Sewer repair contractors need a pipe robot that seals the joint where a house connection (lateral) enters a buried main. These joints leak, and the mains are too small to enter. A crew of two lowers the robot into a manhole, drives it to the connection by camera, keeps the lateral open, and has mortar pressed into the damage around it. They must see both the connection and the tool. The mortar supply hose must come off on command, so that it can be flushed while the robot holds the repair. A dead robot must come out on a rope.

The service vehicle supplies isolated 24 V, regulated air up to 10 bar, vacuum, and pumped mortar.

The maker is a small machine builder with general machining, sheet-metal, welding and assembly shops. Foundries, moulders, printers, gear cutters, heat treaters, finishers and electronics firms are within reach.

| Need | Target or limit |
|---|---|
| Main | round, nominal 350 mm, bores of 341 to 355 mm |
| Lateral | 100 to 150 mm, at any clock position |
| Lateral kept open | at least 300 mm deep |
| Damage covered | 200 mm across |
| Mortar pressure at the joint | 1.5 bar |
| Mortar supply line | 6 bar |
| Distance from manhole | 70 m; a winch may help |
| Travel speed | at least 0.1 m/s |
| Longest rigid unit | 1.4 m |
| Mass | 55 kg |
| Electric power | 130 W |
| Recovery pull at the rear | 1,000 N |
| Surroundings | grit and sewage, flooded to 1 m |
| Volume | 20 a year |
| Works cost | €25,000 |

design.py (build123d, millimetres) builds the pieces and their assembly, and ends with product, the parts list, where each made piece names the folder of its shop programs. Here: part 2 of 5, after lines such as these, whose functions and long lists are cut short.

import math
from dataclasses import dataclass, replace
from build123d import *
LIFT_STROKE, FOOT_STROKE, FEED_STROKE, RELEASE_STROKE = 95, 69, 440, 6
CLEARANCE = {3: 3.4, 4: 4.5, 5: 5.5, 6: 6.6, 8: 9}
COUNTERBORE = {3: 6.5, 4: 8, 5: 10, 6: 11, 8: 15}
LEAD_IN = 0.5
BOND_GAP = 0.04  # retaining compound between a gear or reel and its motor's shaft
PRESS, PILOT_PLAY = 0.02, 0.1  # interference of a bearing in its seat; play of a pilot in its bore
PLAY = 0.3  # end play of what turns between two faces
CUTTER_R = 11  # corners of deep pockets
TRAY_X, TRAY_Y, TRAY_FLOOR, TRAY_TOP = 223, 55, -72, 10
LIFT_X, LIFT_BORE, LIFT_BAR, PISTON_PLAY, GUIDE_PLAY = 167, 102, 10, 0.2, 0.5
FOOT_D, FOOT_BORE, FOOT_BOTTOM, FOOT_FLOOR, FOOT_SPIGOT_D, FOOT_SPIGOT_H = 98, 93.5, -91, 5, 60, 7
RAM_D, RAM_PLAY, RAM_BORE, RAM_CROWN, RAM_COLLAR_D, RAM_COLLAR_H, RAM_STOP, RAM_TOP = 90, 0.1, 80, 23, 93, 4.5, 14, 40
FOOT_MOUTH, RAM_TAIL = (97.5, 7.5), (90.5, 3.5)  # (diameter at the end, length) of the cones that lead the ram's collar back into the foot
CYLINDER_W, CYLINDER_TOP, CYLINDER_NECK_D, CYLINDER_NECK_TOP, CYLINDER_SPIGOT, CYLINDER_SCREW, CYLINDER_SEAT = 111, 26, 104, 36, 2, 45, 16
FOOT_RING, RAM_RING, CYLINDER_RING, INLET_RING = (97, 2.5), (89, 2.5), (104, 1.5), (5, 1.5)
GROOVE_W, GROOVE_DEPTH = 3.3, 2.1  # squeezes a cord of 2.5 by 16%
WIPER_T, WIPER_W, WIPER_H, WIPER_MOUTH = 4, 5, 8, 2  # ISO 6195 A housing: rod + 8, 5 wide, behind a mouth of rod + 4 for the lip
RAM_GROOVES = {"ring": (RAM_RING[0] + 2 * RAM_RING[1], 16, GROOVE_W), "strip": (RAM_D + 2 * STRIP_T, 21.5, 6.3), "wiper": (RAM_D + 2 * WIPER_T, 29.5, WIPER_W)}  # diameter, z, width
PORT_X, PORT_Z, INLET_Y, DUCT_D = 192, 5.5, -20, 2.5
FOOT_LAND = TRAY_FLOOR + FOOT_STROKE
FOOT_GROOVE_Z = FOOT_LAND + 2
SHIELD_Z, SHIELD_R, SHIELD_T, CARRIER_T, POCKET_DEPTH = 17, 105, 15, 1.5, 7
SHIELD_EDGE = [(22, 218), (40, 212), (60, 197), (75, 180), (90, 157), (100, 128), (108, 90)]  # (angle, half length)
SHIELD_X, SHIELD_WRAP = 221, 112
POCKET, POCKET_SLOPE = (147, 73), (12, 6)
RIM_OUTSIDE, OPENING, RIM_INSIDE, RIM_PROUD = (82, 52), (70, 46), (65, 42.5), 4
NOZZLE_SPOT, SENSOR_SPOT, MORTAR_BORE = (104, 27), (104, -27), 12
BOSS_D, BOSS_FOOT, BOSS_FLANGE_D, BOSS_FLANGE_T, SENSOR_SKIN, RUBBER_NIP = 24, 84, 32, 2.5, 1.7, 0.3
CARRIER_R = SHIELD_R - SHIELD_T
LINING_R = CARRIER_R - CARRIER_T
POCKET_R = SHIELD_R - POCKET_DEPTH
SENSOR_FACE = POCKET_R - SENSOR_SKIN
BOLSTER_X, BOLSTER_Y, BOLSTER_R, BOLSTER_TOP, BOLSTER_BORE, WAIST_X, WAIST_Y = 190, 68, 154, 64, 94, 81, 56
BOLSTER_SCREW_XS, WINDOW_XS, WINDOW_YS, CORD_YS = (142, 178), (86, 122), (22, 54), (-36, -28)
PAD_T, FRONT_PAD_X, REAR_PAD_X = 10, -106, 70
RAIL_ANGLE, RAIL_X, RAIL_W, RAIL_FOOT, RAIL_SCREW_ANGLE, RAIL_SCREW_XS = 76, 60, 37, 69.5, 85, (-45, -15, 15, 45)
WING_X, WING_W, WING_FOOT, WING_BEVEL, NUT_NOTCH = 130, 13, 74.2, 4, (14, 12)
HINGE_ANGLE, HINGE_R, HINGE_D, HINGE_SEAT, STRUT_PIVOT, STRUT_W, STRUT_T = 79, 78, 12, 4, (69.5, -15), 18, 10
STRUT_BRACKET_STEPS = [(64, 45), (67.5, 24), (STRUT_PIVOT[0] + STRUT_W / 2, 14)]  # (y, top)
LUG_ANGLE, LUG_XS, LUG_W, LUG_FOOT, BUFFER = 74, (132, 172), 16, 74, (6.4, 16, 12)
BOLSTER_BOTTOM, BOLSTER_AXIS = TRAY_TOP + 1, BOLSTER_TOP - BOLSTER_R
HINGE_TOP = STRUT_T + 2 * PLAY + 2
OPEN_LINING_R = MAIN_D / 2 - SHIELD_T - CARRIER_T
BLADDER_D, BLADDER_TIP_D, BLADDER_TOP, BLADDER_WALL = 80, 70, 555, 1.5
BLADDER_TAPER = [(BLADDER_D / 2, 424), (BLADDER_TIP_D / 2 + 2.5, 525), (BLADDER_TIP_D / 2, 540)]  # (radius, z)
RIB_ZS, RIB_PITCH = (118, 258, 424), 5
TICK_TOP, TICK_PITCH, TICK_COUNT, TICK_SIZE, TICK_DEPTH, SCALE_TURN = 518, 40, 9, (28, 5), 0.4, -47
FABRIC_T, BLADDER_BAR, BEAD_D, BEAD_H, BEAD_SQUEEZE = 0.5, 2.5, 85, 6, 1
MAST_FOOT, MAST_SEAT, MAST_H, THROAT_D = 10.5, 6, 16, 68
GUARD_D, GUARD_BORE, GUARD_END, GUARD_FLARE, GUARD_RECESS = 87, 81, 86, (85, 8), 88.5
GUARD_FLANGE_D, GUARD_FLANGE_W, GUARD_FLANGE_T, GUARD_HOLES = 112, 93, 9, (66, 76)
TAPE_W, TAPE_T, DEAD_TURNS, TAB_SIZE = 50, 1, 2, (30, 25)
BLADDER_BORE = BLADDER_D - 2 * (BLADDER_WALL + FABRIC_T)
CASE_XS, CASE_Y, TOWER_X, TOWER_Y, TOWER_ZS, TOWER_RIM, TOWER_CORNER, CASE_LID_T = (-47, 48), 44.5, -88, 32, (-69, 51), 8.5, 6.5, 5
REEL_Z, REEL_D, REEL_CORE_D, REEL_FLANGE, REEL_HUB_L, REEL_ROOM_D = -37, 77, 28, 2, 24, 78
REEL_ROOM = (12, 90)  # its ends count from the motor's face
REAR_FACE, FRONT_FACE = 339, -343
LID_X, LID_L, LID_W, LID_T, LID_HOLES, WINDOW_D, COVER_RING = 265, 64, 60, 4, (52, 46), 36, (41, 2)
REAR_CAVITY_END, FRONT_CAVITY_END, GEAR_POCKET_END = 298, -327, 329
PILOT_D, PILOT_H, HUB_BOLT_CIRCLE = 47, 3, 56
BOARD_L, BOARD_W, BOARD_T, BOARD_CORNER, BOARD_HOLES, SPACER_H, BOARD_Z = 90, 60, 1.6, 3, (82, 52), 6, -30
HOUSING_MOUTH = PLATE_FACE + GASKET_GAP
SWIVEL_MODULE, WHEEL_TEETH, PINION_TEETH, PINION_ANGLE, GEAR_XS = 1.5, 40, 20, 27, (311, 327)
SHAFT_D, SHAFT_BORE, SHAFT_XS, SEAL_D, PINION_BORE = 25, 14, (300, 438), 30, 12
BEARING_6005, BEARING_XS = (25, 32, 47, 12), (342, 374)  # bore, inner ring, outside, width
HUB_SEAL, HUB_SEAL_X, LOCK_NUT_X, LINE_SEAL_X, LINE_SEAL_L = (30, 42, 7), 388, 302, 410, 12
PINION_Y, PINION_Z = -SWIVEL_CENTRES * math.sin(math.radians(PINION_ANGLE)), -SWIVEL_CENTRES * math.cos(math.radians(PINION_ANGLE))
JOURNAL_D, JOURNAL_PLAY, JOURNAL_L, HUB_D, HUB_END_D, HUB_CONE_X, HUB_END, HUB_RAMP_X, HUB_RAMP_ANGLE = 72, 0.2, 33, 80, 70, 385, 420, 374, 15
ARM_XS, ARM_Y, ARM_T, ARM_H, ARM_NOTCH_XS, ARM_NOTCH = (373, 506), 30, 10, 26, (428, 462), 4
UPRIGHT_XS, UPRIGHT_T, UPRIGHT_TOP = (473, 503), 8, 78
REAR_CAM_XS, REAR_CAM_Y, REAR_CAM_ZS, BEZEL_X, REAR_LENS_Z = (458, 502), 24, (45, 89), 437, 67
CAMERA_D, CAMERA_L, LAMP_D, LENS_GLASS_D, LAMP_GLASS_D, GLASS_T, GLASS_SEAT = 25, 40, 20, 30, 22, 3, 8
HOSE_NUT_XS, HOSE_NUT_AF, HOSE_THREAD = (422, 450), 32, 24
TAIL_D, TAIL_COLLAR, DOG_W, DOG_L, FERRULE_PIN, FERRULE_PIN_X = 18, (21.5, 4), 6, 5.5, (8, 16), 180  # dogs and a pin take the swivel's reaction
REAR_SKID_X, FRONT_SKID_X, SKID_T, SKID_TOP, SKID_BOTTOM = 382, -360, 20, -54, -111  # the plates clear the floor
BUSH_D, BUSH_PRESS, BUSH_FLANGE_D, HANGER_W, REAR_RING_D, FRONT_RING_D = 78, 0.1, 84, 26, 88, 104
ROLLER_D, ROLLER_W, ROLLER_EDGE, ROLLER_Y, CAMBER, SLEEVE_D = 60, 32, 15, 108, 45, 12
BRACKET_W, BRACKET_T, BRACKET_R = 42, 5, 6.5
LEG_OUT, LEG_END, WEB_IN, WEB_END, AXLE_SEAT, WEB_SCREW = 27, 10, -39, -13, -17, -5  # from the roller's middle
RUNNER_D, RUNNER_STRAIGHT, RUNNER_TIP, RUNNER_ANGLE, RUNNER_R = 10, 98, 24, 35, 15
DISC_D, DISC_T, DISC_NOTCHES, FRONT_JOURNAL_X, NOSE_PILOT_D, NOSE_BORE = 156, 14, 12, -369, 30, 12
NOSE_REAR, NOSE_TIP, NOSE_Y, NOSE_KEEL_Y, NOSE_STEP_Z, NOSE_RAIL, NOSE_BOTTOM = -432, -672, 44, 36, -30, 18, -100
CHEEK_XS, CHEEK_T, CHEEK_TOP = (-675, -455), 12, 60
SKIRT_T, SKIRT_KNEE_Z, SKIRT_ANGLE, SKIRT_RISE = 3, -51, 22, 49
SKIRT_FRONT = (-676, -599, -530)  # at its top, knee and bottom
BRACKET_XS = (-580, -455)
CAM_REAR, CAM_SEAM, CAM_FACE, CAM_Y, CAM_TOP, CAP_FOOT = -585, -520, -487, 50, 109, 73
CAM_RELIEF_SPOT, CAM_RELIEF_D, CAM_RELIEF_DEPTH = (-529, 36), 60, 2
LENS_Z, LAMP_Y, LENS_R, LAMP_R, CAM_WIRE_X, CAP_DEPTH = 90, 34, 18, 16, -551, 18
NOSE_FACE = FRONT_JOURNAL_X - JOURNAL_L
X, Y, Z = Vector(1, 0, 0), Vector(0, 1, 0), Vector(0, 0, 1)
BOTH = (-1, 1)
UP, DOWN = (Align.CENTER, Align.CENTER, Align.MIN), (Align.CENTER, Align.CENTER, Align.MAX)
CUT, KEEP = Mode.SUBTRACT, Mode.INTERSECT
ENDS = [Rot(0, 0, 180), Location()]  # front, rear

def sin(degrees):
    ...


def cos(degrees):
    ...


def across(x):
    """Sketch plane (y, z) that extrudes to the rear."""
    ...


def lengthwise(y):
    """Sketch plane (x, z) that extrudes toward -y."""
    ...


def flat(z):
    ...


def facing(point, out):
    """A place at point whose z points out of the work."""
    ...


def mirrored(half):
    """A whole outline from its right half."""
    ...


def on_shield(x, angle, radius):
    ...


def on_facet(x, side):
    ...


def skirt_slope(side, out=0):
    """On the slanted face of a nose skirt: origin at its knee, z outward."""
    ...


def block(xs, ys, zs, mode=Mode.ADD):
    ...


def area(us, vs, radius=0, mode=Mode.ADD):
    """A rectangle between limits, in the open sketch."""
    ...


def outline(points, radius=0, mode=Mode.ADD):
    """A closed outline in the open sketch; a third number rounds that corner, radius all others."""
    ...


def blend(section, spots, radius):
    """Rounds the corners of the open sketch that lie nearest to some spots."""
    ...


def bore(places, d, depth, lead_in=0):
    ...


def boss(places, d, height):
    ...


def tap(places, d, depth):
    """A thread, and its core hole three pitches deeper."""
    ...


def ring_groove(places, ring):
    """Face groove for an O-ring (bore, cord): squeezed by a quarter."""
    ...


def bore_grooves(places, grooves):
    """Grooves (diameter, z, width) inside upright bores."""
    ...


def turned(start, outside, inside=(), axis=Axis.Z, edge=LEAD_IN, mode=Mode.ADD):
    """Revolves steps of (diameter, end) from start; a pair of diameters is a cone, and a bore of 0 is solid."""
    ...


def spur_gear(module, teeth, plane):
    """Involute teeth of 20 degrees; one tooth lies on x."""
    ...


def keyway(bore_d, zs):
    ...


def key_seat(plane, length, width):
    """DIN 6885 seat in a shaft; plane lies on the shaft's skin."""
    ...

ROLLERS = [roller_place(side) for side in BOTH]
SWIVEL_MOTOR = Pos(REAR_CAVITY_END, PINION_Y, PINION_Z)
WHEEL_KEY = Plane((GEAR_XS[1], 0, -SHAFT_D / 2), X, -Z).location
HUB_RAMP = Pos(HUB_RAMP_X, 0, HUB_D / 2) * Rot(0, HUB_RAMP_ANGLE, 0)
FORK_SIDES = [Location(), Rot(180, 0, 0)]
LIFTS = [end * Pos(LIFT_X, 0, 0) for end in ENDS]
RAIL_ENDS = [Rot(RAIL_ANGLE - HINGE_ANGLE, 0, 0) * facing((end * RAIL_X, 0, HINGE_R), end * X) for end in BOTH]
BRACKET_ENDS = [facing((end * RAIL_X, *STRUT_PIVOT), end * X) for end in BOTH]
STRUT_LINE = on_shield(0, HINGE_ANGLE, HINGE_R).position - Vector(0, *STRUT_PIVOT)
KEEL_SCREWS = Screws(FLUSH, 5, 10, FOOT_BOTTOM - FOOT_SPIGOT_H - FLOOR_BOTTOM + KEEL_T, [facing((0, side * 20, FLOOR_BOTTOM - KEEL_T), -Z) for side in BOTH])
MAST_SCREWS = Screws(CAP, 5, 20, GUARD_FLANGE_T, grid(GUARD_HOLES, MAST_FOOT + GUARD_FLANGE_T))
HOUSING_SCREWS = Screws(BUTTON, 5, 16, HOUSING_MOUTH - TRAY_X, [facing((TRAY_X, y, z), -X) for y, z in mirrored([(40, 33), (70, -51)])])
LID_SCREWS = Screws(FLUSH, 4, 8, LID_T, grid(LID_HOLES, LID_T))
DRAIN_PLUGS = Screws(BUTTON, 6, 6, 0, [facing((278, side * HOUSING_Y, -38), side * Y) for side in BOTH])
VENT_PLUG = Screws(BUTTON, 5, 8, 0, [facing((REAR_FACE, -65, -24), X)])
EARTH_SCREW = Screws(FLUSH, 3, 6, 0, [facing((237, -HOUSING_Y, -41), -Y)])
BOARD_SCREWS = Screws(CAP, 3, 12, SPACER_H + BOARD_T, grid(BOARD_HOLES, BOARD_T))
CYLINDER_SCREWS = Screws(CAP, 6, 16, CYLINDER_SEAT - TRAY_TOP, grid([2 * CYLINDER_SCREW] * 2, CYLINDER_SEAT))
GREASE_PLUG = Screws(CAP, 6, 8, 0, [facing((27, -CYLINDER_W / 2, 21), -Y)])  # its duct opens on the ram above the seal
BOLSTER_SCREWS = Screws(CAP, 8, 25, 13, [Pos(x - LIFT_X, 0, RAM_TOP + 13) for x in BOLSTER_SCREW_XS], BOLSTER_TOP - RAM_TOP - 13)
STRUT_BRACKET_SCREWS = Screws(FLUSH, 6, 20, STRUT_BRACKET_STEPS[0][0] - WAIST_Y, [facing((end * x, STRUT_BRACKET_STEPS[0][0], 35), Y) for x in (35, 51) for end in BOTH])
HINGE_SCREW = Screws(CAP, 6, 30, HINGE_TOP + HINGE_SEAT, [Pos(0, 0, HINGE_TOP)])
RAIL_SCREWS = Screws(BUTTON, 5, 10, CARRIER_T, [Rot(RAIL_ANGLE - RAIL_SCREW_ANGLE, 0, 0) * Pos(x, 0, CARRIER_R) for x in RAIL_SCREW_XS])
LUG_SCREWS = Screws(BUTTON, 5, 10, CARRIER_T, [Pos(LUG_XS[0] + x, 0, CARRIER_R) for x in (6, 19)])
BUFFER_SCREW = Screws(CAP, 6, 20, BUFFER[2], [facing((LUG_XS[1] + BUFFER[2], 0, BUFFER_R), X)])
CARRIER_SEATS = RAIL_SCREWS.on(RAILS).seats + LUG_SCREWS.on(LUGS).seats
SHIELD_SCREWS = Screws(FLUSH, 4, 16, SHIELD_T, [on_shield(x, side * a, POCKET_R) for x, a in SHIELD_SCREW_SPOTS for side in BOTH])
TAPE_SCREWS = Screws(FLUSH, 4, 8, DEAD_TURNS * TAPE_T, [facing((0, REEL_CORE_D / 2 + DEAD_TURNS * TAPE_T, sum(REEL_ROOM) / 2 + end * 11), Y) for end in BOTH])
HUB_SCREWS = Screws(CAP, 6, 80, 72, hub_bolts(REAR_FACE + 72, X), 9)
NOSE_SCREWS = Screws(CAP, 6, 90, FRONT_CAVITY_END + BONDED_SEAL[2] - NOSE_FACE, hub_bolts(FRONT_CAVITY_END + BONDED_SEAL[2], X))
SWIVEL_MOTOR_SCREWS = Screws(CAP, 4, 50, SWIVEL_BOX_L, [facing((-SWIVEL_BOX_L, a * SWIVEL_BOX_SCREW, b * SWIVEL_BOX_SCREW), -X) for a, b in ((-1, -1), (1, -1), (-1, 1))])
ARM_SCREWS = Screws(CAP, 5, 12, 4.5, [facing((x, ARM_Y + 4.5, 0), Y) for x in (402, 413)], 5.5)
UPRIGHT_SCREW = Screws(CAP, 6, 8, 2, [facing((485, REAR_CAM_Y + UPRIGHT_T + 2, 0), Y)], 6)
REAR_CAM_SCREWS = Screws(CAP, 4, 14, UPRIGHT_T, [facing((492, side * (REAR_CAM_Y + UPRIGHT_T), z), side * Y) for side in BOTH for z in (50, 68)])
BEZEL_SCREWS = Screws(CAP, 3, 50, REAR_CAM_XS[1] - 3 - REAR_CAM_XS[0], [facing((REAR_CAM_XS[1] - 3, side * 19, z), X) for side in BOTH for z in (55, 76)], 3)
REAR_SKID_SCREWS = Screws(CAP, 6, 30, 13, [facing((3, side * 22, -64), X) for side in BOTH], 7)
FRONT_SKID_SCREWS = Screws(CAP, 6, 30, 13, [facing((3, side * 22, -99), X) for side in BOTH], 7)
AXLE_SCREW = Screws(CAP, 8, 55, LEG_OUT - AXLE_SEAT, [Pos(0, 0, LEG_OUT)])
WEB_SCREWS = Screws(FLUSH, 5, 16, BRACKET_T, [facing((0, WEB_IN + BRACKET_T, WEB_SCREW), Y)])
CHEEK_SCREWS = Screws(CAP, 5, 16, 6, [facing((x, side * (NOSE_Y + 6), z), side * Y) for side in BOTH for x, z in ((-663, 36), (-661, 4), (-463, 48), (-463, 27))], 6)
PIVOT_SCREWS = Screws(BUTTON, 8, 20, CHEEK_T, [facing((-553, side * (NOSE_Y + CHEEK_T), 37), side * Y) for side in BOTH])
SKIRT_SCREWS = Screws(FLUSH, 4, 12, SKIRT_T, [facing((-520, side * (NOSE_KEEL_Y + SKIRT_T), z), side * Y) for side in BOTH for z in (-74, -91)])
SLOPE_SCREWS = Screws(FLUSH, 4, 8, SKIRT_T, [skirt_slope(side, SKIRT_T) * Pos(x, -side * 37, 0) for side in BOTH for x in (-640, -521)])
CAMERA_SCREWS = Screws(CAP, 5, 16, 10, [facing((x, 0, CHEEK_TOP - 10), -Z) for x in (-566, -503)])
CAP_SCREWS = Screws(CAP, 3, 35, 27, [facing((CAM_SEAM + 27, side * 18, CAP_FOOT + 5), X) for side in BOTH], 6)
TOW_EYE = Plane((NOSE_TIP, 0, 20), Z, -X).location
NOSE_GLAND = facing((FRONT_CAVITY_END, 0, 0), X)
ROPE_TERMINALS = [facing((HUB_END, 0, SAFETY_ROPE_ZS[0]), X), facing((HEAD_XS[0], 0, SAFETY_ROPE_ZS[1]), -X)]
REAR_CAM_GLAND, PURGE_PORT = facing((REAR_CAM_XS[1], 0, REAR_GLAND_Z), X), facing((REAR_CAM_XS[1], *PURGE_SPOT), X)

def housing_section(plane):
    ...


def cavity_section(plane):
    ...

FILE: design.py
def housing_shell(end, face, cavity_end):
    """What both housings share; end is -1 at the front and 1 at the rear."""
    turn, lids = ENDS[end > 0], [on_facet(end * LID_X, side) for side in BOTH]
    extrude(housing_section(across(end * HOUSING_MOUTH)), amount=abs(face) - HOUSING_MOUTH, dir=end * X)
    extrude(cavity_section(across(end * HOUSING_MOUTH)), amount=abs(cavity_end) - HOUSING_MOUTH, dir=end * X, mode=CUT)
    boss([facing((face, 0, 0), end * X)], PILOT_D - PILOT_PLAY, PILOT_H)
    bore(lids, WINDOW_D, 22)
    ring_groove(lids, COVER_RING)
    LID_SCREWS.on(lids).thread()
    HOUSING_SCREWS.on([turn]).thread()
    DRAIN_PLUGS.on([turn]).thread(14)


def make_rear_housing():
    with BuildPart() as housing:
        housing_shell(1, REAR_FACE, REAR_CAVITY_END)
        with BuildSketch(across(REAR_CAVITY_END)) as gear_room:
            Circle(SWIVEL_MODULE * (WHEEL_TEETH / 2 + 2))
            with Locations((PINION_Y, PINION_Z)):
                Circle(SWIVEL_MODULE * (PINION_TEETH / 2 + 2))
        extrude(amount=GEAR_POCKET_END - REAR_CAVITY_END, mode=CUT)
        bore([facing((REAR_FACE + PILOT_H, 0, 0), X)], 38, REAR_FACE + PILOT_H - GEAR_POCKET_END)
        HUB_SCREWS.thread(REAR_FACE - GEAR_POCKET_END)
        SWIVEL_MOTOR_SCREWS.on([SWIVEL_MOTOR]).thread()
        EARTH_SCREW.clear()
        EARTH_SCREW.thread()
        VENT_PLUG.thread()
        bore(VENT_PLUG.seats, 4.2, REAR_FACE - REAR_CAVITY_END)
    return housing.part


def make_front_housing():
    with BuildPart() as housing:
        housing_shell(-1, FRONT_FACE, FRONT_CAVITY_END)
        tap([NOSE_GLAND], 12, FRONT_CAVITY_END - FRONT_FACE + PILOT_H)
        NOSE_SCREWS.clear()
    return housing.part


def make_housing_cover():
    with BuildPart() as lid:
        Box(LID_L, LID_W, LID_T, align=UP)
        LID_SCREWS.clear()
    return lid.part


def make_control_board():
    with BuildPart() as board:
        with BuildSketch():
            RectangleRounded(BOARD_L, BOARD_W, BOARD_CORNER)
        extrude(amount=BOARD_T)
        bore(BOARD_SCREWS.seats, 3.2, BOARD_T)
    return board.part


# ================================================================ swivel
def make_bearing_hub():
    """Set on the rear housing with flange sealant."""
    outside = [(JOURNAL_D - JOURNAL_PLAY, REAR_FACE + JOURNAL_L), (HUB_D, HUB_CONE_X), ((HUB_D, HUB_END_D), HUB_END)]
    inside = [(BEARING_6005[2], BEARING_XS[1] + BEARING_6005[3]), (HUB_SEAL[1], HUB_SEAL_X + HUB_SEAL[2]), (SEAL_D + 2, HUB_END)]
    with BuildPart() as hub:
        turned(REAR_FACE, outside, inside, Axis.X)
        for side in BOTH:  # slots that key the fork's arms
            with BuildSketch(lengthwise(side * ARM_Y)):
                area((ARM_XS[0], HUB_END + 10), (-ARM_H / 2 - 0.05, ARM_H / 2 + 0.05), 6)
            extrude(amount=ARM_T, dir=side * Y, mode=CUT)
        split(bisect_by=Plane(HUB_RAMP), keep=Keep.BOTTOM)  # clears the rear camera's bezel
        HUB_SCREWS.clear()
        ARM_SCREWS.on(FORK_SIDES).thread()
        tap(ROPE_TERMINALS[:1], 5, 10)
    return hub.part


def make_swivel_shaft():
    outside = [(SHAFT_D, LOCK_NUT_X + 7), (SHAFT_D - 2.5, LOCK_NUT_X + 10), (SHAFT_D, BEARING_XS[1] + BEARING_6005[3]), (SEAL_D, HOSE_NUT_XS[0] - 1),
               (HOSE_THREAD - 2.5, HOSE_NUT_XS[0] + 2), (HOSE_THREAD, SHAFT_XS[1])]
    with BuildPart() as shaft:
        turned(SHAFT_XS[0], outside, [(SHAFT_BORE, SHAFT_XS[1])], Axis.X)
        key_seat(Plane(WHEEL_KEY), 20, 6)
        with BuildSketch(), Locations((SHAFT_XS[1], 0)):  # slots for the hose's dogs
            SlotCenterToCenter(2 * DOG_L, DOG_W)
        extrude(amount=SEAL_D, both=True, mode=CUT)
    return shaft.part


def make_inner_spacer():
    length = BEARING_XS[1] - BEARING_XS[0] - BEARING_6005[3]
    with BuildPart() as spacer:
        turned(0, [(SEAL_D, length)], [(SHAFT_D + 0.2, length)])
    return spacer.part


def make_outer_spacer():
    length = BEARING_XS[1] - BEARING_XS[0] - BEARING_6005[3]
    with BuildPart() as spacer:
        turned(0, [(BEARING_6005[2] - 0.2, length)], [(HUB_SEAL[1], length)])
    return spacer.part


def make_swivel_wheel():
    width, length = GEAR_XS[1] - GEAR_XS[0], BEARING_XS[0] - GEAR_XS[0]
    with BuildPart() as wheel:
        turned(-2, [(34, 0), (34, width), (34, length - 2), (SEAL_D + 1.5, length)], edge=0)
        extrude(spur_gear(SWIVEL_MODULE, WHEEL_TEETH, Plane.XY), amount=width, dir=Z)
        bore([Pos(0, 0, length)], SHAFT_D, length + 2, LEAD_IN)
        keyway(SHAFT_D, (-2, length))
    return wheel.part


def make_swivel_pinion():
    width = GEAR_XS[1] - GEAR_XS[0]
    with BuildPart() as pinion:
        extrude(spur_gear(SWIVEL_MODULE, PINION_TEETH, Plane.XY), amount=width, dir=Z)
        bore([Pos(0, 0, width)], PINION_BORE, width, LEAD_IN)
        keyway(PINION_BORE, (0, width))
    return pinion.part


# ================================================================ fork and rear camera
def make_fork_arm():
    with BuildPart() as arm:
        with BuildSketch(lengthwise(ARM_Y)):
            outline([(ARM_XS[0] + 0.2, -ARM_H / 2, 6), (ARM_XS[1], -ARM_H / 2), (ARM_XS[1], ARM_H / 2), (ARM_XS[0] + 0.2, ARM_H / 2, 6)])
        extrude(amount=ARM_T, dir=Y)
        for edge in BOTH:  # outer bevels
            with BuildSketch(across(ARM_XS[0])):
                outline([(ARM_Y + ARM_T - 5, edge * ARM_H / 2), (ARM_Y + ARM_T, edge * ARM_H / 2), (ARM_Y + ARM_T, edge * (ARM_H / 2 - 5))])
            extrude(amount=ARM_XS[1] - ARM_XS[0], dir=X, mode=CUT)
        block((UPRIGHT_XS[0] - 0.1, UPRIGHT_XS[1] + 0.1), (ARM_Y, REAR_CAM_Y + UPRIGHT_T), (-ARM_H, ARM_H), CUT)
        with BuildSketch(lengthwise(ARM_Y)):  # room for a spanner on the hose nut
            for edge in BOTH:
                area(ARM_NOTCH_XS, (edge * (ARM_H / 2 - ARM_NOTCH), edge * ARM_H), 7)
        extrude(amount=ARM_T, dir=Y, mode=CUT)
        ARM_SCREWS.clear()
        UPRIGHT_SCREW.clear()
    return arm.part


def make_upright():
    with BuildPart() as upright:
        block(UPRIGHT_XS, (REAR_CAM_Y, REAR_CAM_Y + UPRIGHT_T), (-ARM_H / 2, UPRIGHT_TOP))
        UPRIGHT_SCREW.thread(UPRIGHT_T)
        REAR_CAM_SCREWS.clear()
        bore([facing((478, REAR_CAM_Y + UPRIGHT_T, z), Y) for z in (50, 66)], CLEARANCE[4], UPRIGHT_T)  # spare holes
    return upright.part


def make_rear_camera_body():
    with BuildPart() as body:
        with BuildSketch(lengthwise(REAR_CAM_Y)):
            outline([(REAR_CAM_XS[0], REAR_CAM_ZS[0]), (REAR_CAM_XS[1], REAR_CAM_ZS[0]), (REAR_CAM_XS[1], REAR_CAM_ZS[1] - 7),
                     (REAR_CAM_XS[1] - 14, REAR_CAM_ZS[1]), (REAR_CAM_XS[0], REAR_CAM_ZS[1])])
        extrude(amount=2 * REAR_CAM_Y, dir=-Y)
        mouth = [facing((REAR_CAM_XS[0], 0, REAR_LENS_Z), -X)]
        bore(mouth, CAMERA_D + 0.4, CAMERA_L - 8)
        bore(mouth, 20, CAMERA_L - 4)
        tap([REAR_CAM_GLAND], 12, 10)
        tap([PURGE_PORT], 5, 6)
        REAR_CAM_SCREWS.thread()
        BEZEL_SCREWS.clear()
        bore([seat * Pos(0, 0, -BEZEL_SCREWS.grip) * Rot(180, 0, 0) for seat in BEZEL_SCREWS.seats], CLEARANCE[4], 15)
    return body.part


def make_rear_camera_bezel():
    """Set on its body with flange sealant."""
    with BuildPart() as bezel:
        block((BEZEL_X, REAR_CAM_XS[0]), (-REAR_CAM_Y, REAR_CAM_Y), REAR_CAM_ZS)
        window = [facing((BEZEL_X, 0, REAR_LENS_Z), -X)]
        bore(window, LENS_GLASS_D + 0.2, GLASS_SEAT, 1)
        bore(window, 20, REAR_CAM_XS[0] - BEZEL_X)
        bore([facing((REAR_CAM_XS[0], 0, REAR_LENS_Z), X)], CAMERA_D + 0.4, 8)
        BEZEL_SCREWS.thread()
    return bezel.part


# ================================================================ skids
def make_skid_bush():
    length = JOURNAL_L - 2 * PLAY
    with BuildPart() as bush:
        turned(PLAY, [(BUSH_D + BUSH_PRESS, 1 + HANGER_W), (BUSH_FLANGE_D, PLAY + length)], [(JOURNAL_D, PLAY + length)])
    return bush.part


def hanger_ring(x, ring_d):
    with BuildSketch(across(x)) as ring:
        Circle(ring_d / 2)
    extrude(ring.sketch, amount=HANGER_W)
    bore([facing((x, 0, 0), -X), facing((x + HANGER_W, 0, 0), X)], BUSH_D, HANGER_W, LEAD_IN)


def make_rear_hanger():
    ring_x, plate_x = REAR_FACE + 1 - REAR_SKID_X, -SKID_T / 2
    with BuildPart() as hanger:
        with BuildSketch(across(ring_x + 12)) as section:
            area((-32, 32), (-74, -20), 6)
            Circle(REAR_RING_D / 2)
            blend(section, [(side * 32, -30) for side in BOTH], 6.5)
        extrude(amount=HANGER_W - 12)
        with BuildSketch(across(ring_x + HANGER_W)):
            area((-32, 32), (-74, SKID_TOP), 6)
        extrude(amount=plate_x - ring_x - HANGER_W)
        hanger_ring(ring_x, REAR_RING_D)
        REAR_SKID_SCREWS.thread(20)
    return hanger.part


def make_front_hanger():
    ring_x = -SKID_T / 2 - HANGER_W
    with BuildPart() as hanger:
        with BuildSketch(across(ring_x + 8)):
            outline(mirrored([(FRONT_RING_D / 2, 0), (FRONT_RING_D / 2, -92), (34, -109)]))
        extrude(amount=HANGER_W - 8, dir=X)
        hanger_ring(ring_x, FRONT_RING_D)
        FRONT_SKID_SCREWS.thread(20)
    return hanger.part


def skid_plate(screws):
    """A cross plate with a slanted notch for a roller at each end."""
    def corner(out, up, *radius):
        return (*tuple((ROLLERS[1] * Pos(0, out, up)).position)[1:], *radius)

    shoulder = corner(WEB_IN, 3)
    half = [(shoulder[0] - SKID_TOP + shoulder[1], SKID_TOP), shoulder, corner(WEB_IN, AXLE_SEAT, 3.5), corner(12, AXLE_SEAT), (88, SKID_BOTTOM)]
    with BuildSketch(across(-SKID_T / 2)) as section:
        outline(mirrored(half))
    extrude(section.sketch, amount=SKID_T, dir=X)
    screws.clear()
    bore([facing((SKID_T / 2, 0, z), X) for z in (-94, -105)], CLEARANCE[5], SKID_T)  # spare holes
    AXLE_SCREW.on(ROLLERS).thread(13)
    WEB_SCREWS.on(ROLLERS).thread()


def make_rear_skid_plate():
    with BuildPart() as plate:
        skid_plate(REAR_SKID_SCREWS)
    return plate.part


def make_front_skid_plate():
    with BuildPart() as plate:
        skid_plate(FRONT_SKID_SCREWS)
        bore([facing((SKID_T / 2, 0, 0), X)], DISC_D + 6, SKID_T)
    return plate.part


def make_roller_bracket():
    inside_y, inside_z = WEB_IN + BRACKET_T, LEG_OUT - BRACKET_T
    with BuildPart() as bracket:
        with BuildSketch(across(-BRACKET_W / 2)):
            outline([(LEG_END, LEG_OUT), (WEB_IN, LEG_OUT, BRACKET_R + BRACKET_T), (WEB_IN, WEB_END), (inside_y, WEB_END), (inside_y, inside_z, BRACKET_R), (LEG_END, inside_z)])
        extrude(amount=BRACKET_W, dir=X)
        bore(AXLE_SCREW.seats, CLEARANCE[8], BRACKET_T)
        WEB_SCREWS.clear()
    return bracket.part


def make_runner():
    """Its ends turn toward the swivel axis, so that it rides over pipe joints."""
    with BuildPart() as runner:
        with BuildLine() as path:
            middle = Line((-RUNNER_STRAIGHT / 2, 0), (RUNNER_STRAIGHT / 2, 0))
            for end in BOTH:
                knee = JernArc((end * RUNNER_STRAIGHT / 2, 0), (end, 0), RUNNER_R, -end * RUNNER_ANGLE)
                Line(knee @ 1, knee @ 1 + (knee % 1) * RUNNER_TIP)
        wire = path.wire()
        with BuildSketch(Plane(wire @ 0, z_dir=wire % 0)):
            Circle(RUNNER_D / 2)
        sweep(path=wire)
    return runner.part


def make_roller():
    with BuildPart() as roller:
        Cylinder(ROLLER_D / 2, ROLLER_W)
        fillet(roller.edges().filter_by(GeomType.CIRCLE), ROLLER_EDGE)
        bore([Pos(0, 0, ROLLER_W / 2)], SLEEVE_D, ROLLER_W)
    return roller.part


def make_roller_sleeve():
    top = LEG_OUT - BRACKET_T
    with BuildPart() as sleeve:
        turned(AXLE_SEAT, [(SLEEVE_D - 0.2, ROLLER_W / 2 + PLAY), (20, top)], [(8.5, top)])
    return sleeve.part


# ================================================================ nose
def make_front_axle():
    outside = [(NOSE_PILOT_D - PILOT_PLAY, NOSE_FACE), (JOURNAL_D - JOURNAL_PLAY, FRONT_JOURNAL_X), (BUSH_FLANGE_D, FRONT_FACE - DISC_T), (DISC_D, FRONT_FACE)]
    with BuildPart() as axle:
        turned(NOSE_FACE - PILOT_H, outside, [(22, FRONT_FACE - PILOT_H - 1), (PILOT_D, FRONT_FACE)], Axis.X)
        with BuildSketch(across(FRONT_FACE - DISC_T)):  # notches for a hook spanner
            with PolarLocations(DISC_D / 2, DISC_NOTCHES, 15):
                Circle(5.5)
        extrude(amount=DISC_T, mode=CUT)
        bore([Rot(a, 0, 0) * facing((FRONT_FACE, 0, 53), X) for a in (-19, 0, 19)], 6, 4)  # spare holes
        NOSE_SCREWS.clear()
    return axle.part


def make_nose_frame():
    post, knee = NOSE_TIP + 20, (SKIRT_FRONT[1] + 4, SKIRT_KNEE_Z)
    with BuildPart() as frame:
        with BuildSketch(lengthwise(NOSE_Y)):
            outline([(NOSE_REAR, BUSH_FLANGE_D / 2 + 2), (NOSE_REAR - 16, BUSH_FLANGE_D / 2 + 2), (NOSE_REAR - 16, NOSE_RAIL, 7), (post, NOSE_RAIL, CUTTER_R), (post, 48),
                     (NOSE_TIP, 48), (NOSE_TIP, -6), knee, (SKIRT_FRONT[2] + 2, NOSE_BOTTOM), (NOSE_REAR, NOSE_BOTTOM)])
            outline([(NOSE_REAR - 12, 10), (-665, 10), (-540, -62), (-505, -62), (-505, -92), (NOSE_REAR - 12, -92)], CUTTER_R, CUT)
        extrude(amount=2 * NOSE_Y, dir=-Y)
        for side in BOTH:
            block((NOSE_TIP, NOSE_REAR), (side * NOSE_KEEL_Y, side * NOSE_Y), (NOSE_BOTTOM, NOSE_STEP_Z), CUT)
        face = [facing((NOSE_FACE, 0, 0), X)]
        boss([facing((NOSE_REAR, 0, 0), X)], BUSH_FLANGE_D, NOSE_FACE - NOSE_REAR)
        bore(face, NOSE_PILOT_D, PILOT_H + 1, LEAD_IN)
        bore(face, NOSE_BORE, NOSE_FACE - NOSE_REAR + 24)
        bore([Pos(-490, 0, NOSE_RAIL)], NOSE_BORE, 8)
        bore([facing((NOSE_REAR, side * 13, z), X) for side in BOTH for z in (-60, -77)], CLEARANCE[5], 12)  # spare holes
        tap([TOW_EYE], 8, 15)
        NOSE_SCREWS.thread()
        CHEEK_SCREWS.thread()
        SKIRT_SCREWS.thread()
    return frame.part


def make_right_nose_cheek():
    with BuildPart() as cheek:
        with BuildSketch(lengthwise(NOSE_Y)):
            outline([(CHEEK_XS[0], -5), (CHEEK_XS[0], CHEEK_TOP - 8), (CHEEK_XS[0] + 8, CHEEK_TOP), (CHEEK_XS[1], CHEEK_TOP), (CHEEK_XS[1], 15),
                     (CHEEK_XS[1] - 13, 2, 7), (CHEEK_XS[1] - 13, -27), (CHEEK_XS[0] + 37, -27)])
        extrude(amount=CHEEK_T, dir=Y)
        chamfer(cheek.edges().filter_by(Axis.X).group_by(Axis.Z)[-1].sort_by(Axis.Y)[-1], 4)
        split(bisect_by=Plane(skirt_slope(1)), keep=Keep.BOTTOM)  # the skirt lies on this bevel
        CHEEK_SCREWS.clear()
        PIVOT_SCREWS.clear()
        SLOPE_SCREWS.thread(9)
    return cheek.part


def make_left_nose_cheek():
    return mirror(make_right_nose_cheek(), Plane.XZ)


def make_right_nose_skirt():
    tangent = SKIRT_T * math.tan(math.radians(SKIRT_ANGLE / 2))
    with BuildPart() as skirt:
        with BuildSketch(lengthwise(NOSE_KEEL_Y)):
            outline([(SKIRT_FRONT[1], SKIRT_KNEE_Z - 2 * tangent), (SKIRT_FRONT[2], NOSE_BOTTOM), (NOSE_REAR, NOSE_BOTTOM), (NOSE_REAR, SKIRT_KNEE_Z - 2 * tangent)])
        extrude(amount=SKIRT_T, dir=Y)
        knee = skirt.faces().sort_by(Axis.Z)[-1]
        revolve(knee, Axis((0, NOSE_KEEL_Y + 2 * SKIRT_T, SKIRT_KNEE_Z - 2 * tangent), -X), SKIRT_ANGLE)
        with BuildSketch(Plane(skirt_slope(1))):
            outline([(SKIRT_FRONT[1], -2 * tangent), (SKIRT_FRONT[0], -SKIRT_RISE), (NOSE_REAR - 12, -SKIRT_RISE, 8), (NOSE_REAR, -2 * tangent)])
        extrude(amount=SKIRT_T)
        SKIRT_SCREWS.clear()
        SLOPE_SCREWS.clear()
    return skirt.part


def make_left_nose_skirt():
    return mirror(make_right_nose_skirt(), Plane.XZ)


def make_camera_bracket():
    with BuildPart() as bracket:
        block(BRACKET_XS, (-NOSE_Y, NOSE_Y), (NOSE_RAIL, CHEEK_TOP))
        with BuildSketch(flat(NOSE_RAIL)):
            area((BRACKET_XS[0] + 6, BRACKET_XS[1] - 16), (10 - NOSE_Y, NOSE_Y - 10), 9)
        extrude(amount=CHEEK_TOP - 10 - NOSE_RAIL, mode=CUT)
        bore([Pos(CAM_WIRE_X, 0, CHEEK_TOP)], 9, 10)
        CHEEK_SCREWS.thread()
        PIVOT_SCREWS.thread()
        CAMERA_SCREWS.clear()
    return bracket.part


def optics(x, out):
    """Places of the lens and the two lamps on a face."""
    return [facing((x, 0, LENS_Z), out)], [facing((x, side * LAMP_Y, LENS_Z), out) for side in BOTH]

def make_camera_housing():
    with BuildPart() as housing:
        with BuildSketch(across(CAM_REAR)) as section:
            with BuildLine():
                Polyline((CAM_Y, CAM_TOP - 10), (CAM_Y, CHEEK_TOP), (-CAM_Y, CHEEK_TOP), (-CAM_Y, CAM_TOP - 10))
                ThreePointArc((-CAM_Y, CAM_TOP - 10), (0, CAM_TOP), (CAM_Y, CAM_TOP - 10))
            make_face()
            fillet(section.vertices().group_by(Axis.Y)[-1], 9)
        extrude(amount=CAM_SEAM - CAM_REAR, dir=X)
        block((CAM_SEAM, CAM_FACE - 3), (-CAM_Y, CAM_Y), (CHEEK_TOP, CAP_FOOT - 0.2))
        with BuildSketch(flat(CHEEK_TOP)):  # round back, and cooling grooves down both sides
            area((CAM_REAR, CAM_FACE + 30), (-CAM_Y - 0.5, CAM_Y + 0.5), 16)
            with Locations((-552, 0)), GridLocations(8, 2 * CAM_Y + 1, 4, 2):
                Rectangle(4.5, 5, mode=CUT)
        extrude(amount=CAM_TOP - CHEEK_TOP, mode=KEEP)
        bore([facing((CAM_RELIEF_SPOT[0], side * CAM_Y, CAM_RELIEF_SPOT[1]), side * Y) for side in BOTH], CAM_RELIEF_D, CAM_RELIEF_DEPTH)  # an arch over each cheek
        lens, lamps = optics(CAM_SEAM, X)
        bore(lens, CAMERA_D + 0.4, CAMERA_L - CAP_DEPTH)
        bore(lamps, LAMP_D + 0.4, CAMERA_L - CAP_DEPTH)
        bore(lens + lamps, 12.5, CAM_SEAM - CAM_WIRE_X)
        with BuildSketch(flat(CHEEK_TOP)):  # wire room, potted
            with Locations((CAM_WIRE_X, 0)):
                SlotOverall(2 * LAMP_Y + 13, 13, rotation=90)
        extrude(amount=LENS_Z + 7 - CHEEK_TOP, mode=CUT)
        CAMERA_SCREWS.thread()
        CAP_SCREWS.thread()
    return housing.part


def make_camera_cap():
    """Set on its housing with flange sealant."""
    with BuildPart() as cap:
        with BuildSketch(across(CAM_SEAM)) as section:
            area((-CAM_Y, CAM_Y), (CAP_FOOT, LENS_Z))
            area((-LAMP_Y, LAMP_Y), (CAP_FOOT, LENS_Z + 11))
            with Locations((0, LENS_Z)):
                Circle(LENS_R)
            with Locations((-LAMP_Y, LENS_Z), (LAMP_Y, LENS_Z)):
                Circle(LAMP_R)
            area((-CAM_Y, CAM_Y), (CHEEK_TOP, CAP_FOOT), mode=CUT)
            fillet(section.vertices().filter_by_position(Axis.Y, LENS_Z + 10, LENS_Z + 12), 5.5)
        extrude(amount=CAM_FACE - CAM_SEAM, dir=X)
        for front, back, glass, unit in zip(optics(CAM_FACE, X), optics(CAM_SEAM, -X), (LENS_GLASS_D, LAMP_GLASS_D), (CAMERA_D, LAMP_D)):
            bore(front, glass + 0.2, GLASS_SEAT, 1.5)
            bore(front, unit - 4, CAM_FACE - CAM_SEAM)
            bore(back, unit + 0.4, CAP_DEPTH)
        CAP_SCREWS.clear()
    return cap.part


# ================================================================ lift and shield
def make_foot_piston():
    """Its land stops on the floor plate, and only its spigot's end bears on the counter support. The air enters over its rim."""
    land, groove_end, top = LIFT_BORE - PISTON_PLAY, FOOT_GROOVE_Z + GROOVE_W, TRAY_TOP - CYLINDER_SPIGOT - 0.5
    outside = [(FOOT_SPIGOT_D, FOOT_BOTTOM), (FOOT_D - RAM_PLAY, FOOT_LAND), (land, FOOT_GROOVE_Z), (LIFT_BORE - 2 * GROOVE_DEPTH, groove_end), (land, groove_end + 1.5), (LIFT_BORE - DUCT_D, top)]
    with BuildPart() as piston:
        turned(FOOT_BOTTOM - FOOT_SPIGOT_H, outside, [(0, FOOT_BOTTOM + FOOT_FLOOR), (FOOT_BORE, top - FOOT_MOUTH[1]), ((FOOT_BORE, FOOT_MOUTH[0]), top)])
        KEEL_SCREWS.thread()
    return piston.part


def make_lift_piston():
    """A ram, sealed on its skin. Its collar is its second guide while it is in the foot, and its stop in the cylinder head."""
    collar, skin = RAM_STOP - LIFT_STROKE, RAM_D - RAM_PLAY
    tail = collar - RAM_COLLAR_H
    outside = [((RAM_TAIL[0], RAM_COLLAR_D), tail + RAM_TAIL[1]), (RAM_COLLAR_D, collar), (skin, RAM_TOP - 1.5), ((skin, skin - 1.5), RAM_TOP)]
    with BuildPart() as ram:
        turned(tail, outside, [(RAM_BORE, RAM_TOP - RAM_CROWN), (0, RAM_TOP)])
        BOLSTER_SCREWS.thread()
    return ram.part


def make_cylinder_head():
    underside, mouth = [facing((0, 0, TRAY_TOP), -Z)], TRAY_TOP - CYLINDER_SPIGOT
    with BuildPart() as head:
        with BuildSketch(flat(TRAY_TOP)):
            RectangleRounded(CYLINDER_W, CYLINDER_W, 4)
        extrude(amount=CYLINDER_TOP - TRAY_TOP)
        with BuildSketch(flat(CYLINDER_SEAT)), GridLocations(CYLINDER_W, CYLINDER_W, 2, 2):  # the screws stand in open corners
            RectangleRounded(*[CYLINDER_W - 2 * CYLINDER_SCREW + 13] * 2, 6.5)
        extrude(amount=CYLINDER_TOP - CYLINDER_SEAT, mode=CUT)
        boss([Pos(0, 0, CYLINDER_TOP)], CYLINDER_NECK_D, CYLINDER_NECK_TOP - CYLINDER_TOP)
        boss(underside, LIFT_BORE - PILOT_PLAY, CYLINDER_SPIGOT)
        bore([facing((0, 0, mouth), -Z)], RAM_COLLAR_D + PISTON_PLAY, RAM_STOP - mouth, 1)
        bore([Pos(0, 0, CYLINDER_NECK_TOP)], RAM_D + GUIDE_PLAY, CYLINDER_NECK_TOP - RAM_STOP)
        bore([Pos(0, 0, CYLINDER_NECK_TOP)], RAM_D + 2 * WIPER_MOUTH, WIPER_W)
        bore_grooves([Location()], RAM_GROOVES)
        ring_groove(underside, CYLINDER_RING)
        CYLINDER_SCREWS.clear()
        GREASE_PLUG.thread()
        bore(GREASE_PLUG.seats, DUCT_D, 22)
    return head.part


def make_bolster():
    """At rest it lies on both cylinder heads."""
    step = LIFT_X - CYLINDER_W / 2 - 1
    with BuildPart() as bolster:
        with BuildSketch(across(-BOLSTER_X)):
            with Locations((0, BOLSTER_AXIS)):
                Circle(BOLSTER_R)
            area((-BOLSTER_Y, BOLSTER_Y), (BOLSTER_BOTTOM, BOLSTER_TOP + 1), mode=KEEP)
        extrude(amount=2 * BOLSTER_X, dir=X)
        with BuildSketch(flat(BOLSTER_BOTTOM)):  # waist, sensor's window, and the way of elbow and hose
            for side in BOTH:
                area((-WAIST_X, WAIST_X), (side * WAIST_Y, side * 2 * BOLSTER_Y), CUTTER_R)
            area(WINDOW_XS, [-y for y in WINDOW_YS], CUTTER_R)
            area((WINDOW_XS[0], 2 * BOLSTER_X), WINDOW_YS, CUTTER_R)
        extrude(amount=BOLSTER_TOP - BOLSTER_BOTTOM, mode=CUT)
        for end in BOTH:
            block((end * step, end * BOLSTER_X), (-BOLSTER_Y, BOLSTER_Y), (BOLSTER_BOTTOM, CYLINDER_TOP), CUT)
        bore([lift * facing((0, 0, CYLINDER_TOP), -Z) for lift in LIFTS], CYLINDER_NECK_D + 1, RAM_TOP - CYLINDER_TOP)
        with BuildSketch(flat(BOLSTER_BOTTOM)):  # lightened from below
            area((8 - step, -WAIST_Y), (12 - WAIST_Y, WAIST_Y - 12), CUTTER_R)
            area((WAIST_Y, WINDOW_XS[0] - 6), (12 - WAIST_Y, WAIST_Y - 12), CUTTER_R)
        extrude(amount=RAM_TOP - BOLSTER_BOTTOM + 6, mode=CUT)
        with BuildSketch(flat(BOLSTER_BOTTOM)):  # room for the feed's tower
            area((8 - step, CASE_XS[0] + CUTTER_R), (-TOWER_Y - 4, TOWER_Y + 4), CUTTER_R)
        extrude(amount=TOWER_ZS[1] + 1.5 - BOLSTER_BOTTOM, mode=CUT)
        with BuildSketch(flat(BOLSTER_BOTTOM)):  # and for the guard's flange and screws
            RectangleRounded(GUARD_FLANGE_W + 3, GUARD_FLANGE_W + 3, CUTTER_R)
        extrude(amount=CYLINDER_TOP - BOLSTER_BOTTOM, mode=CUT)
        bore([facing((0, 0, BOLSTER_BOTTOM), -Z)], BOLSTER_BORE, BOLSTER_TOP - BOLSTER_BOTTOM)
        BOLSTER_SCREWS.on(LIFTS).clear()
        STRUT_BRACKET_SCREWS.on(ENDS).thread()
    return bolster.part


def pad_sector(xs, ys, mode=Mode.ADD):
    """Part of a pad on the bolster's back, between two places across it."""
    first, last = sorted(math.degrees(math.asin(y / BOLSTER_R)) for y in ys)
    with BuildSketch(Plane(Pos(0, 0, BOLSTER_AXIS) * Rot(-last, 0, 0) * Plane.XZ.location)) as section:
        area(xs, (BOLSTER_R, BOLSTER_R + PAD_T))
    revolve(section.sketch, Axis((0, 0, BOLSTER_AXIS), X), last - first, mode=mode)


def pad_holes(end):
    bore([Pos(end * x, 0, BOLSTER_TOP + PAD_T) for x in BOLSTER_SCREW_XS], COUNTERBORE[8], PAD_T + 1)


def make_front_pad():
    """Both pads are of microcellular polyurethane that gives 4.5 mm at 0.34 MPa: braced, they take 8 of the rams' 12.7 kN, and the rails the rest."""
    with BuildPart() as pad:
        pad_sector((-BOLSTER_X, FRONT_PAD_X), (-BOLSTER_Y, BOLSTER_Y))
        pad_holes(-1)
    return pad.part


def make_rear_pad():
    with BuildPart() as pad:
        pad_sector((REAR_PAD_X, BOLSTER_X), (-BOLSTER_Y, BOLSTER_Y))
        for side in BOTH:
            pad_sector((REAR_PAD_X, WAIST_X - 3), (side * WAIST_Y, side * (BOLSTER_Y + 1)), CUT)
        pad_sector(WINDOW_XS, [-y for y in WINDOW_YS], CUT)
        pad_sector((WINDOW_XS[0], BOLSTER_X), WINDOW_YS, CUT)
        pad_sector((WINDOW_XS[1], BOLSTER_X), CORD_YS, CUT)
        pad_holes(1)
    return pad.part


def make_strut_bracket():
    xs, foot = (-RAIL_X, RAIL_X), STRUT_PIVOT[1] - STRUT_W / 2
    with BuildPart() as bracket:
        for y, top in STRUT_BRACKET_STEPS:
            block(xs, (WAIST_Y, y), (foot, top))
        block(xs, (WAIST_Y, STRUT_PIVOT[0] - STRUT_W / 2), (foot, BOLSTER_BOTTOM), CUT)
        bore(BRACKET_ENDS, HINGE_D, HINGE_SEAT)
        HINGE_SCREW.on(BRACKET_ENDS).thread()
        STRUT_BRACKET_SCREWS.clear()
    return bracket.part


def make_strut():
    with BuildPart() as strut:
        with BuildSketch():
            SlotCenterToCenter(STRUT_LINE.length, STRUT_W)
        extrude(amount=STRUT_T / 2, both=True)
        bore([Pos(end * STRUT_LINE.length / 2, 0, STRUT_T / 2) for end in BOTH], HINGE_D, STRUT_T, LEAD_IN)
    return strut.part


def make_shield_rail():
    """Its back has the radius of the opened carrier, so that body and wings bear together; closed, the carrier lies on its two edges."""
    half = RAIL_W / 2
    edge, wing = math.sqrt((LINING_R - BOND_GAP)**2 - half**2), WING_W - half
    with BuildPart() as rail:
        with BuildSketch(across(-WING_X)):
            with Locations((0, edge - math.sqrt(OPEN_LINING_R**2 - half**2))):
                Circle(OPEN_LINING_R)
            outline([(-half, SHIELD_R), (-half, WING_FOOT + WING_BEVEL), (WING_BEVEL - half, WING_FOOT), (wing, WING_FOOT), (wing, RAIL_FOOT), (half, RAIL_FOOT), (half, SHIELD_R)], mode=KEEP)
        extrude(amount=2 * WING_X, dir=X)
        for end in BOTH:
            block((end * RAIL_X, end * WING_X), (wing, half), (RAIL_FOOT, SHIELD_R), CUT)
        with BuildSketch(flat(RAIL_FOOT)), Locations((0, -half)):  # room for a shield nut and its socket, where the rail bends least
            SlotOverall(2 * NUT_NOTCH[1], NUT_NOTCH[0], rotation=90)
        extrude(amount=SHIELD_R - RAIL_FOOT, mode=CUT)
        bore(RAIL_ENDS, HINGE_D, HINGE_SEAT)
        HINGE_SCREW.on(RAIL_ENDS).thread()
        RAIL_SCREWS.thread()
    return rail.part


def make_stop_lug():
    """The carrier closes until the buffers on four of these lie on the bolster's sides. Its back fits the carrier, on a film of sealant."""
    with BuildPart() as lug:
        with BuildSketch(across(LUG_XS[0])):
            Circle(LINING_R - BOND_GAP)
            area((-LUG_W / 2, LUG_W / 2), (LUG_FOOT, SHIELD_R), mode=KEEP)
        extrude(amount=LUG_XS[1] - LUG_XS[0], dir=X)
        LUG_SCREWS.thread()
        BUFFER_SCREW.thread()
    return lug.part


def make_hinge_sleeve():
    with BuildPart() as sleeve:
        turned(-HINGE_SEAT, [(HINGE_D - PILOT_PLAY, HINGE_TOP - 2), (16, HINGE_TOP)], [(6.4, HINGE_TOP)])
    return sleeve.part


def saddle(radius, outer=None, inner=None):
    """The face of a tube about the shield's axis, inside the shield's edge or an oval, and outside another oval."""
    def spot(angle):
        return Vector(-2 * SHIELD_X, radius * sin(angle), SHIELD_Z + radius * cos(angle))

    def oval(half_length, half_angle):
        plan = Face(Wire(Edge.make_ellipse(half_length, radius * sin(half_angle), flat(SHIELD_Z))))
        return Solid.extrude(plan, 2 * radius * Z)

    face = Face.extrude(Edge.make_three_point_arc(spot(-125), spot(0), spot(125)), 4 * SHIELD_X * X)
    if outer:
        face &= oval(*outer)
    else:
        half = [(SHIELD_X, SHIELD_Z + 1.04 * radius)] + [(x, spot(angle).Z) for angle, x in SHIELD_EDGE]
        points = [Vector(x, -2 * radius, z) for x, z in half + [(0, spot(SHIELD_WRAP).Z)] + mirrored(half)[len(half):]]
        face &= Solid.extrude(Face(Wire([Edge.make_spline(points), Edge.make_line(points[-1], points[0])])), 4 * radius * Y)
    face = (face - oval(*inner) if inner else face).faces()[0]
    return face if face.normal_at(Vector(0, 0, 2 * radius)).Z > 0 else -face


def shield_recesses():
    """The blind rooms in the shield's inside: for the sensor's boss, and for the heads of the carrier's screws."""
    with BuildPart(mode=Mode.PRIVATE) as recesses:
        with Locations(on_shield(*SENSOR_SPOT, SENSOR_FACE - RUBBER_NIP)):  # leaves a skin, which lies on the sensor's diaphragm and keeps mortar from setting on it
            Cylinder(BOSS_D / 2, SHIELD_T, align=DOWN)
        with Locations(on_shield(*SENSOR_SPOT, CARRIER_R + BOSS_FLANGE_T)):
            Cylinder(BOSS_FLANGE_D / 2, SHIELD_T, align=DOWN)
        boss([seat * Pos(0, 0, -1) for seat in CARRIER_SEATS], COUNTERBORE[5], 4)
    return recesses.part


def make_shield():
    # Pressed in nitrile rubber of 70 Shore A, not cast in polyurethane
    with BuildPart() as shield:
        thicken(saddle(CARRIER_R, inner=OPENING), SHIELD_T)
        thicken(saddle(POCKET_R, POCKET), POCKET_DEPTH + 2, mode=CUT)  # mortar pocket
        brink = [e for e in shield.edges(Select.LAST) if (e @ 0.5 - Vector((e @ 0.5).X, 0, SHIELD_Z)).length > SHIELD_R - 0.1]
        chamfer(brink, *POCKET_SLOPE)
        bore([on_shield(*NOZZLE_SPOT, SHIELD_R)], BOSS_D - RUBBER_NIP, SHIELD_T + 2)
        bore([on_shield(*NOZZLE_SPOT, POCKET_R + 1)], BOSS_FLANGE_D, BOSS_FLANGE_T + 1 - RUBBER_NIP)
        add(shield_recesses(), mode=CUT)
        SHIELD_SCREWS.clear()
    return shield.part


def make_shield_carrier():
    """A spring: pressed on the main, it opens to the pipe's radius, and closes again when the rams go back."""
    with BuildPart() as carrier:
        thicken(saddle(LINING_R, inner=OPENING), CARRIER_T)
        bore([on_shield(*spot, CARRIER_R + 1) for spot in (NOZZLE_SPOT, SENSOR_SPOT)], BOSS_D + 0.4, 6)
        bore(CARRIER_SEATS, CLEARANCE[5], 2 * CARRIER_T)
        bore(SHIELD_SCREWS.seats, CLEARANCE[4], SHIELD_T)
    return carrier.part


def make_injection_nozzle():
    """The elbow draws its flange into the pocket's floor; rubber on both sides of the carrier lets that flex."""
    with BuildPart() as nozzle:
        turned(BOSS_FOOT, [(BOSS_D, POCKET_R - BOSS_FLANGE_T), (BOSS_FLANGE_D, POCKET_R)], [(20, POCKET_R)], edge=0.3)
    return nozzle.part


def make_sensor_boss():
    """The sensor draws its flange on the carrier."""
    with BuildPart() as sleeve:
        turned(BOSS_FOOT, [(BOSS_D, CARRIER_R), (BOSS_FLANGE_D, CARRIER_R + BOSS_FLANGE_T), (BOSS_D, SENSOR_FACE)], [(20, SENSOR_FACE)], edge=0.3)
    return sleeve.part


def make_opening_rim():
    """A rubber edge profile that lines the opening."""
    with BuildPart() as rim:
        thicken(saddle(LINING_R, RIM_OUTSIDE, RIM_INSIDE), POCKET_R + RIM_PROUD - LINING_R)
        thicken(saddle(LINING_R - 1, POCKET, (OPENING[0] - 0.3, OPENING[1] - 0.3)), POCKET_R - LINING_R + 1, mode=CUT)
    return rim.part


# ================================================================ bladder and feed
def bladder_room(wall, foot=MAST_FOOT):
    """What lies deeper than wall under the bladder's skin, from a height on."""
    with BuildPart(mode=Mode.PRIVATE) as room:
        with BuildSketch(Plane.XZ):
            outline([(0, foot), (BLADDER_D / 2 - wall, foot), *[(r - wall, z) for r, z in BLADDER_TAPER], (BLADDER_TIP_D / 2 - wall, BLADDER_TOP - wall, 2.5 - wall), (0, BLADDER_TOP - wall)])
        revolve(axis=Axis.Z)
    return room.part


def make_bladder_fabric():
    """A rubberised packer hose, sewn shut at its tip. Its crimped hoop yarn locks at 160 across, and aramid cords run lengthwise from root to root.

    Locked, at the sealing pressure, it carries 20 N/mm round and 21 N/mm lengthwise of the 100 that it bears: in a lateral of 100 to 150 it seals, and in a washout it swells no further.
    Other laterals take other bladders.
    """
    # The cords' turn round a wire in the bead is not drawn
    with BuildPart() as fabric:
        add(bladder_room(BLADDER_WALL))
        add(bladder_room(BLADDER_WALL + FABRIC_T), mode=CUT)
    return fabric.part


def make_bladder():
    """Rubber, vulcanised onto its fabric on a mandrel. The bead at its root seals on the feed case, and takes the cords' pull under the guard."""
    r, taper, bead = BLADDER_D / 2, BLADDER_TAPER, MAST_FOOT + BEAD_H
    with BuildPart() as bladder:
        with BuildSketch(Plane.XZ):
            outline([(0, MAST_FOOT), (BEAD_D / 2, MAST_FOOT, 1), (BEAD_D / 2, bead, 1), (r, bead), *taper, (BLADDER_TIP_D / 2, BLADDER_TOP, 2.5), (0, BLADDER_TOP)])
            with Locations(*[(r - 0.5, z + k * RIB_PITCH) for z in RIB_ZS for k in (-1, 0, 1)]):  # sealing ribs
                Circle(1.5)
        revolve(axis=Axis.Z)
        add(bladder_room(BLADDER_WALL), mode=CUT)
        for k in range(TICK_COUNT):  # depth scale
            z = TICK_TOP - k * TICK_PITCH
            skin = r - max(z - taper[0][1], 0) * (r - taper[1][0]) / (taper[1][1] - taper[0][1])
            span = math.degrees(TICK_SIZE[0] / r)
            with BuildSketch(Plane.XZ.rotated((0, 0, SCALE_TURN - span / 2))):
                area((skin - TICK_DEPTH, r + 2), (z - TICK_SIZE[1] / 2, z + TICK_SIZE[1] / 2))
            revolve(axis=Axis.Z, revolution_arc=span, mode=CUT)
    return bladder.part


def make_bladder_guard():
    """Clamps the bladder's bead, and leads the bladder up to the shield's opening."""
    with BuildPart() as guard:
        turned(MAST_FOOT, [(GUARD_FLANGE_D, MAST_FOOT + GUARD_FLANGE_T), (GUARD_D, GUARD_END)],
               [(GUARD_RECESS, MAST_FOOT + BEAD_H - BEAD_SQUEEZE), (GUARD_BORE, GUARD_END - GUARD_FLARE[1]), ((GUARD_BORE, GUARD_FLARE[0]), GUARD_END)])
        block(*[(-GUARD_FLANGE_W / 2, GUARD_FLANGE_W / 2)] * 2, (MAST_FOOT, GUARD_END), KEEP)
        MAST_SCREWS.clear()
    return guard.part


def make_mast_base():
    """Bonded into the feed case, it backs the bead from inside. The bladder runs in and out through its flared bore."""
    with BuildPart() as base:
        turned(-MAST_SEAT, [(BLADDER_BORE, MAST_H)], [(THROAT_D, MAST_H - 8), ((THROAT_D, BLADDER_BORE - 3), MAST_H)])
    return base.part


def make_bladder_tab():
    """Sewn to the fabric's tip before the rubber goes on; the tape is sewn to its tail."""
    with BuildPart() as tab:
        Box(TAPE_W, TAB_SIZE[0], TAPE_T, align=DOWN)
        Box(TAPE_W, 2 * TAPE_T, TAB_SIZE[1], align=DOWN)
    return tab.part


def make_pull_tape():
    """The tape's dead turns on the reel."""
    with BuildPart() as tape:
        turned((sum(REEL_ROOM) - TAPE_W) / 2, *[[(d, (sum(REEL_ROOM) + TAPE_W) / 2)] for d in (REEL_CORE_D + 2 * DEAD_TURNS * TAPE_T, REEL_CORE_D)], edge=0)
        TAPE_SCREWS.clear()
    return tape.part


def motor_room(plane):
    """The dry room, as seen from the case's lid."""
    with BuildSketch(plane) as room:
        area((TOWER_RIM - TOWER_Y, TOWER_Y - TOWER_RIM), (TOWER_ZS[0] + TOWER_RIM, TOWER_ZS[1] - TOWER_RIM), TOWER_CORNER)
    return room.sketch
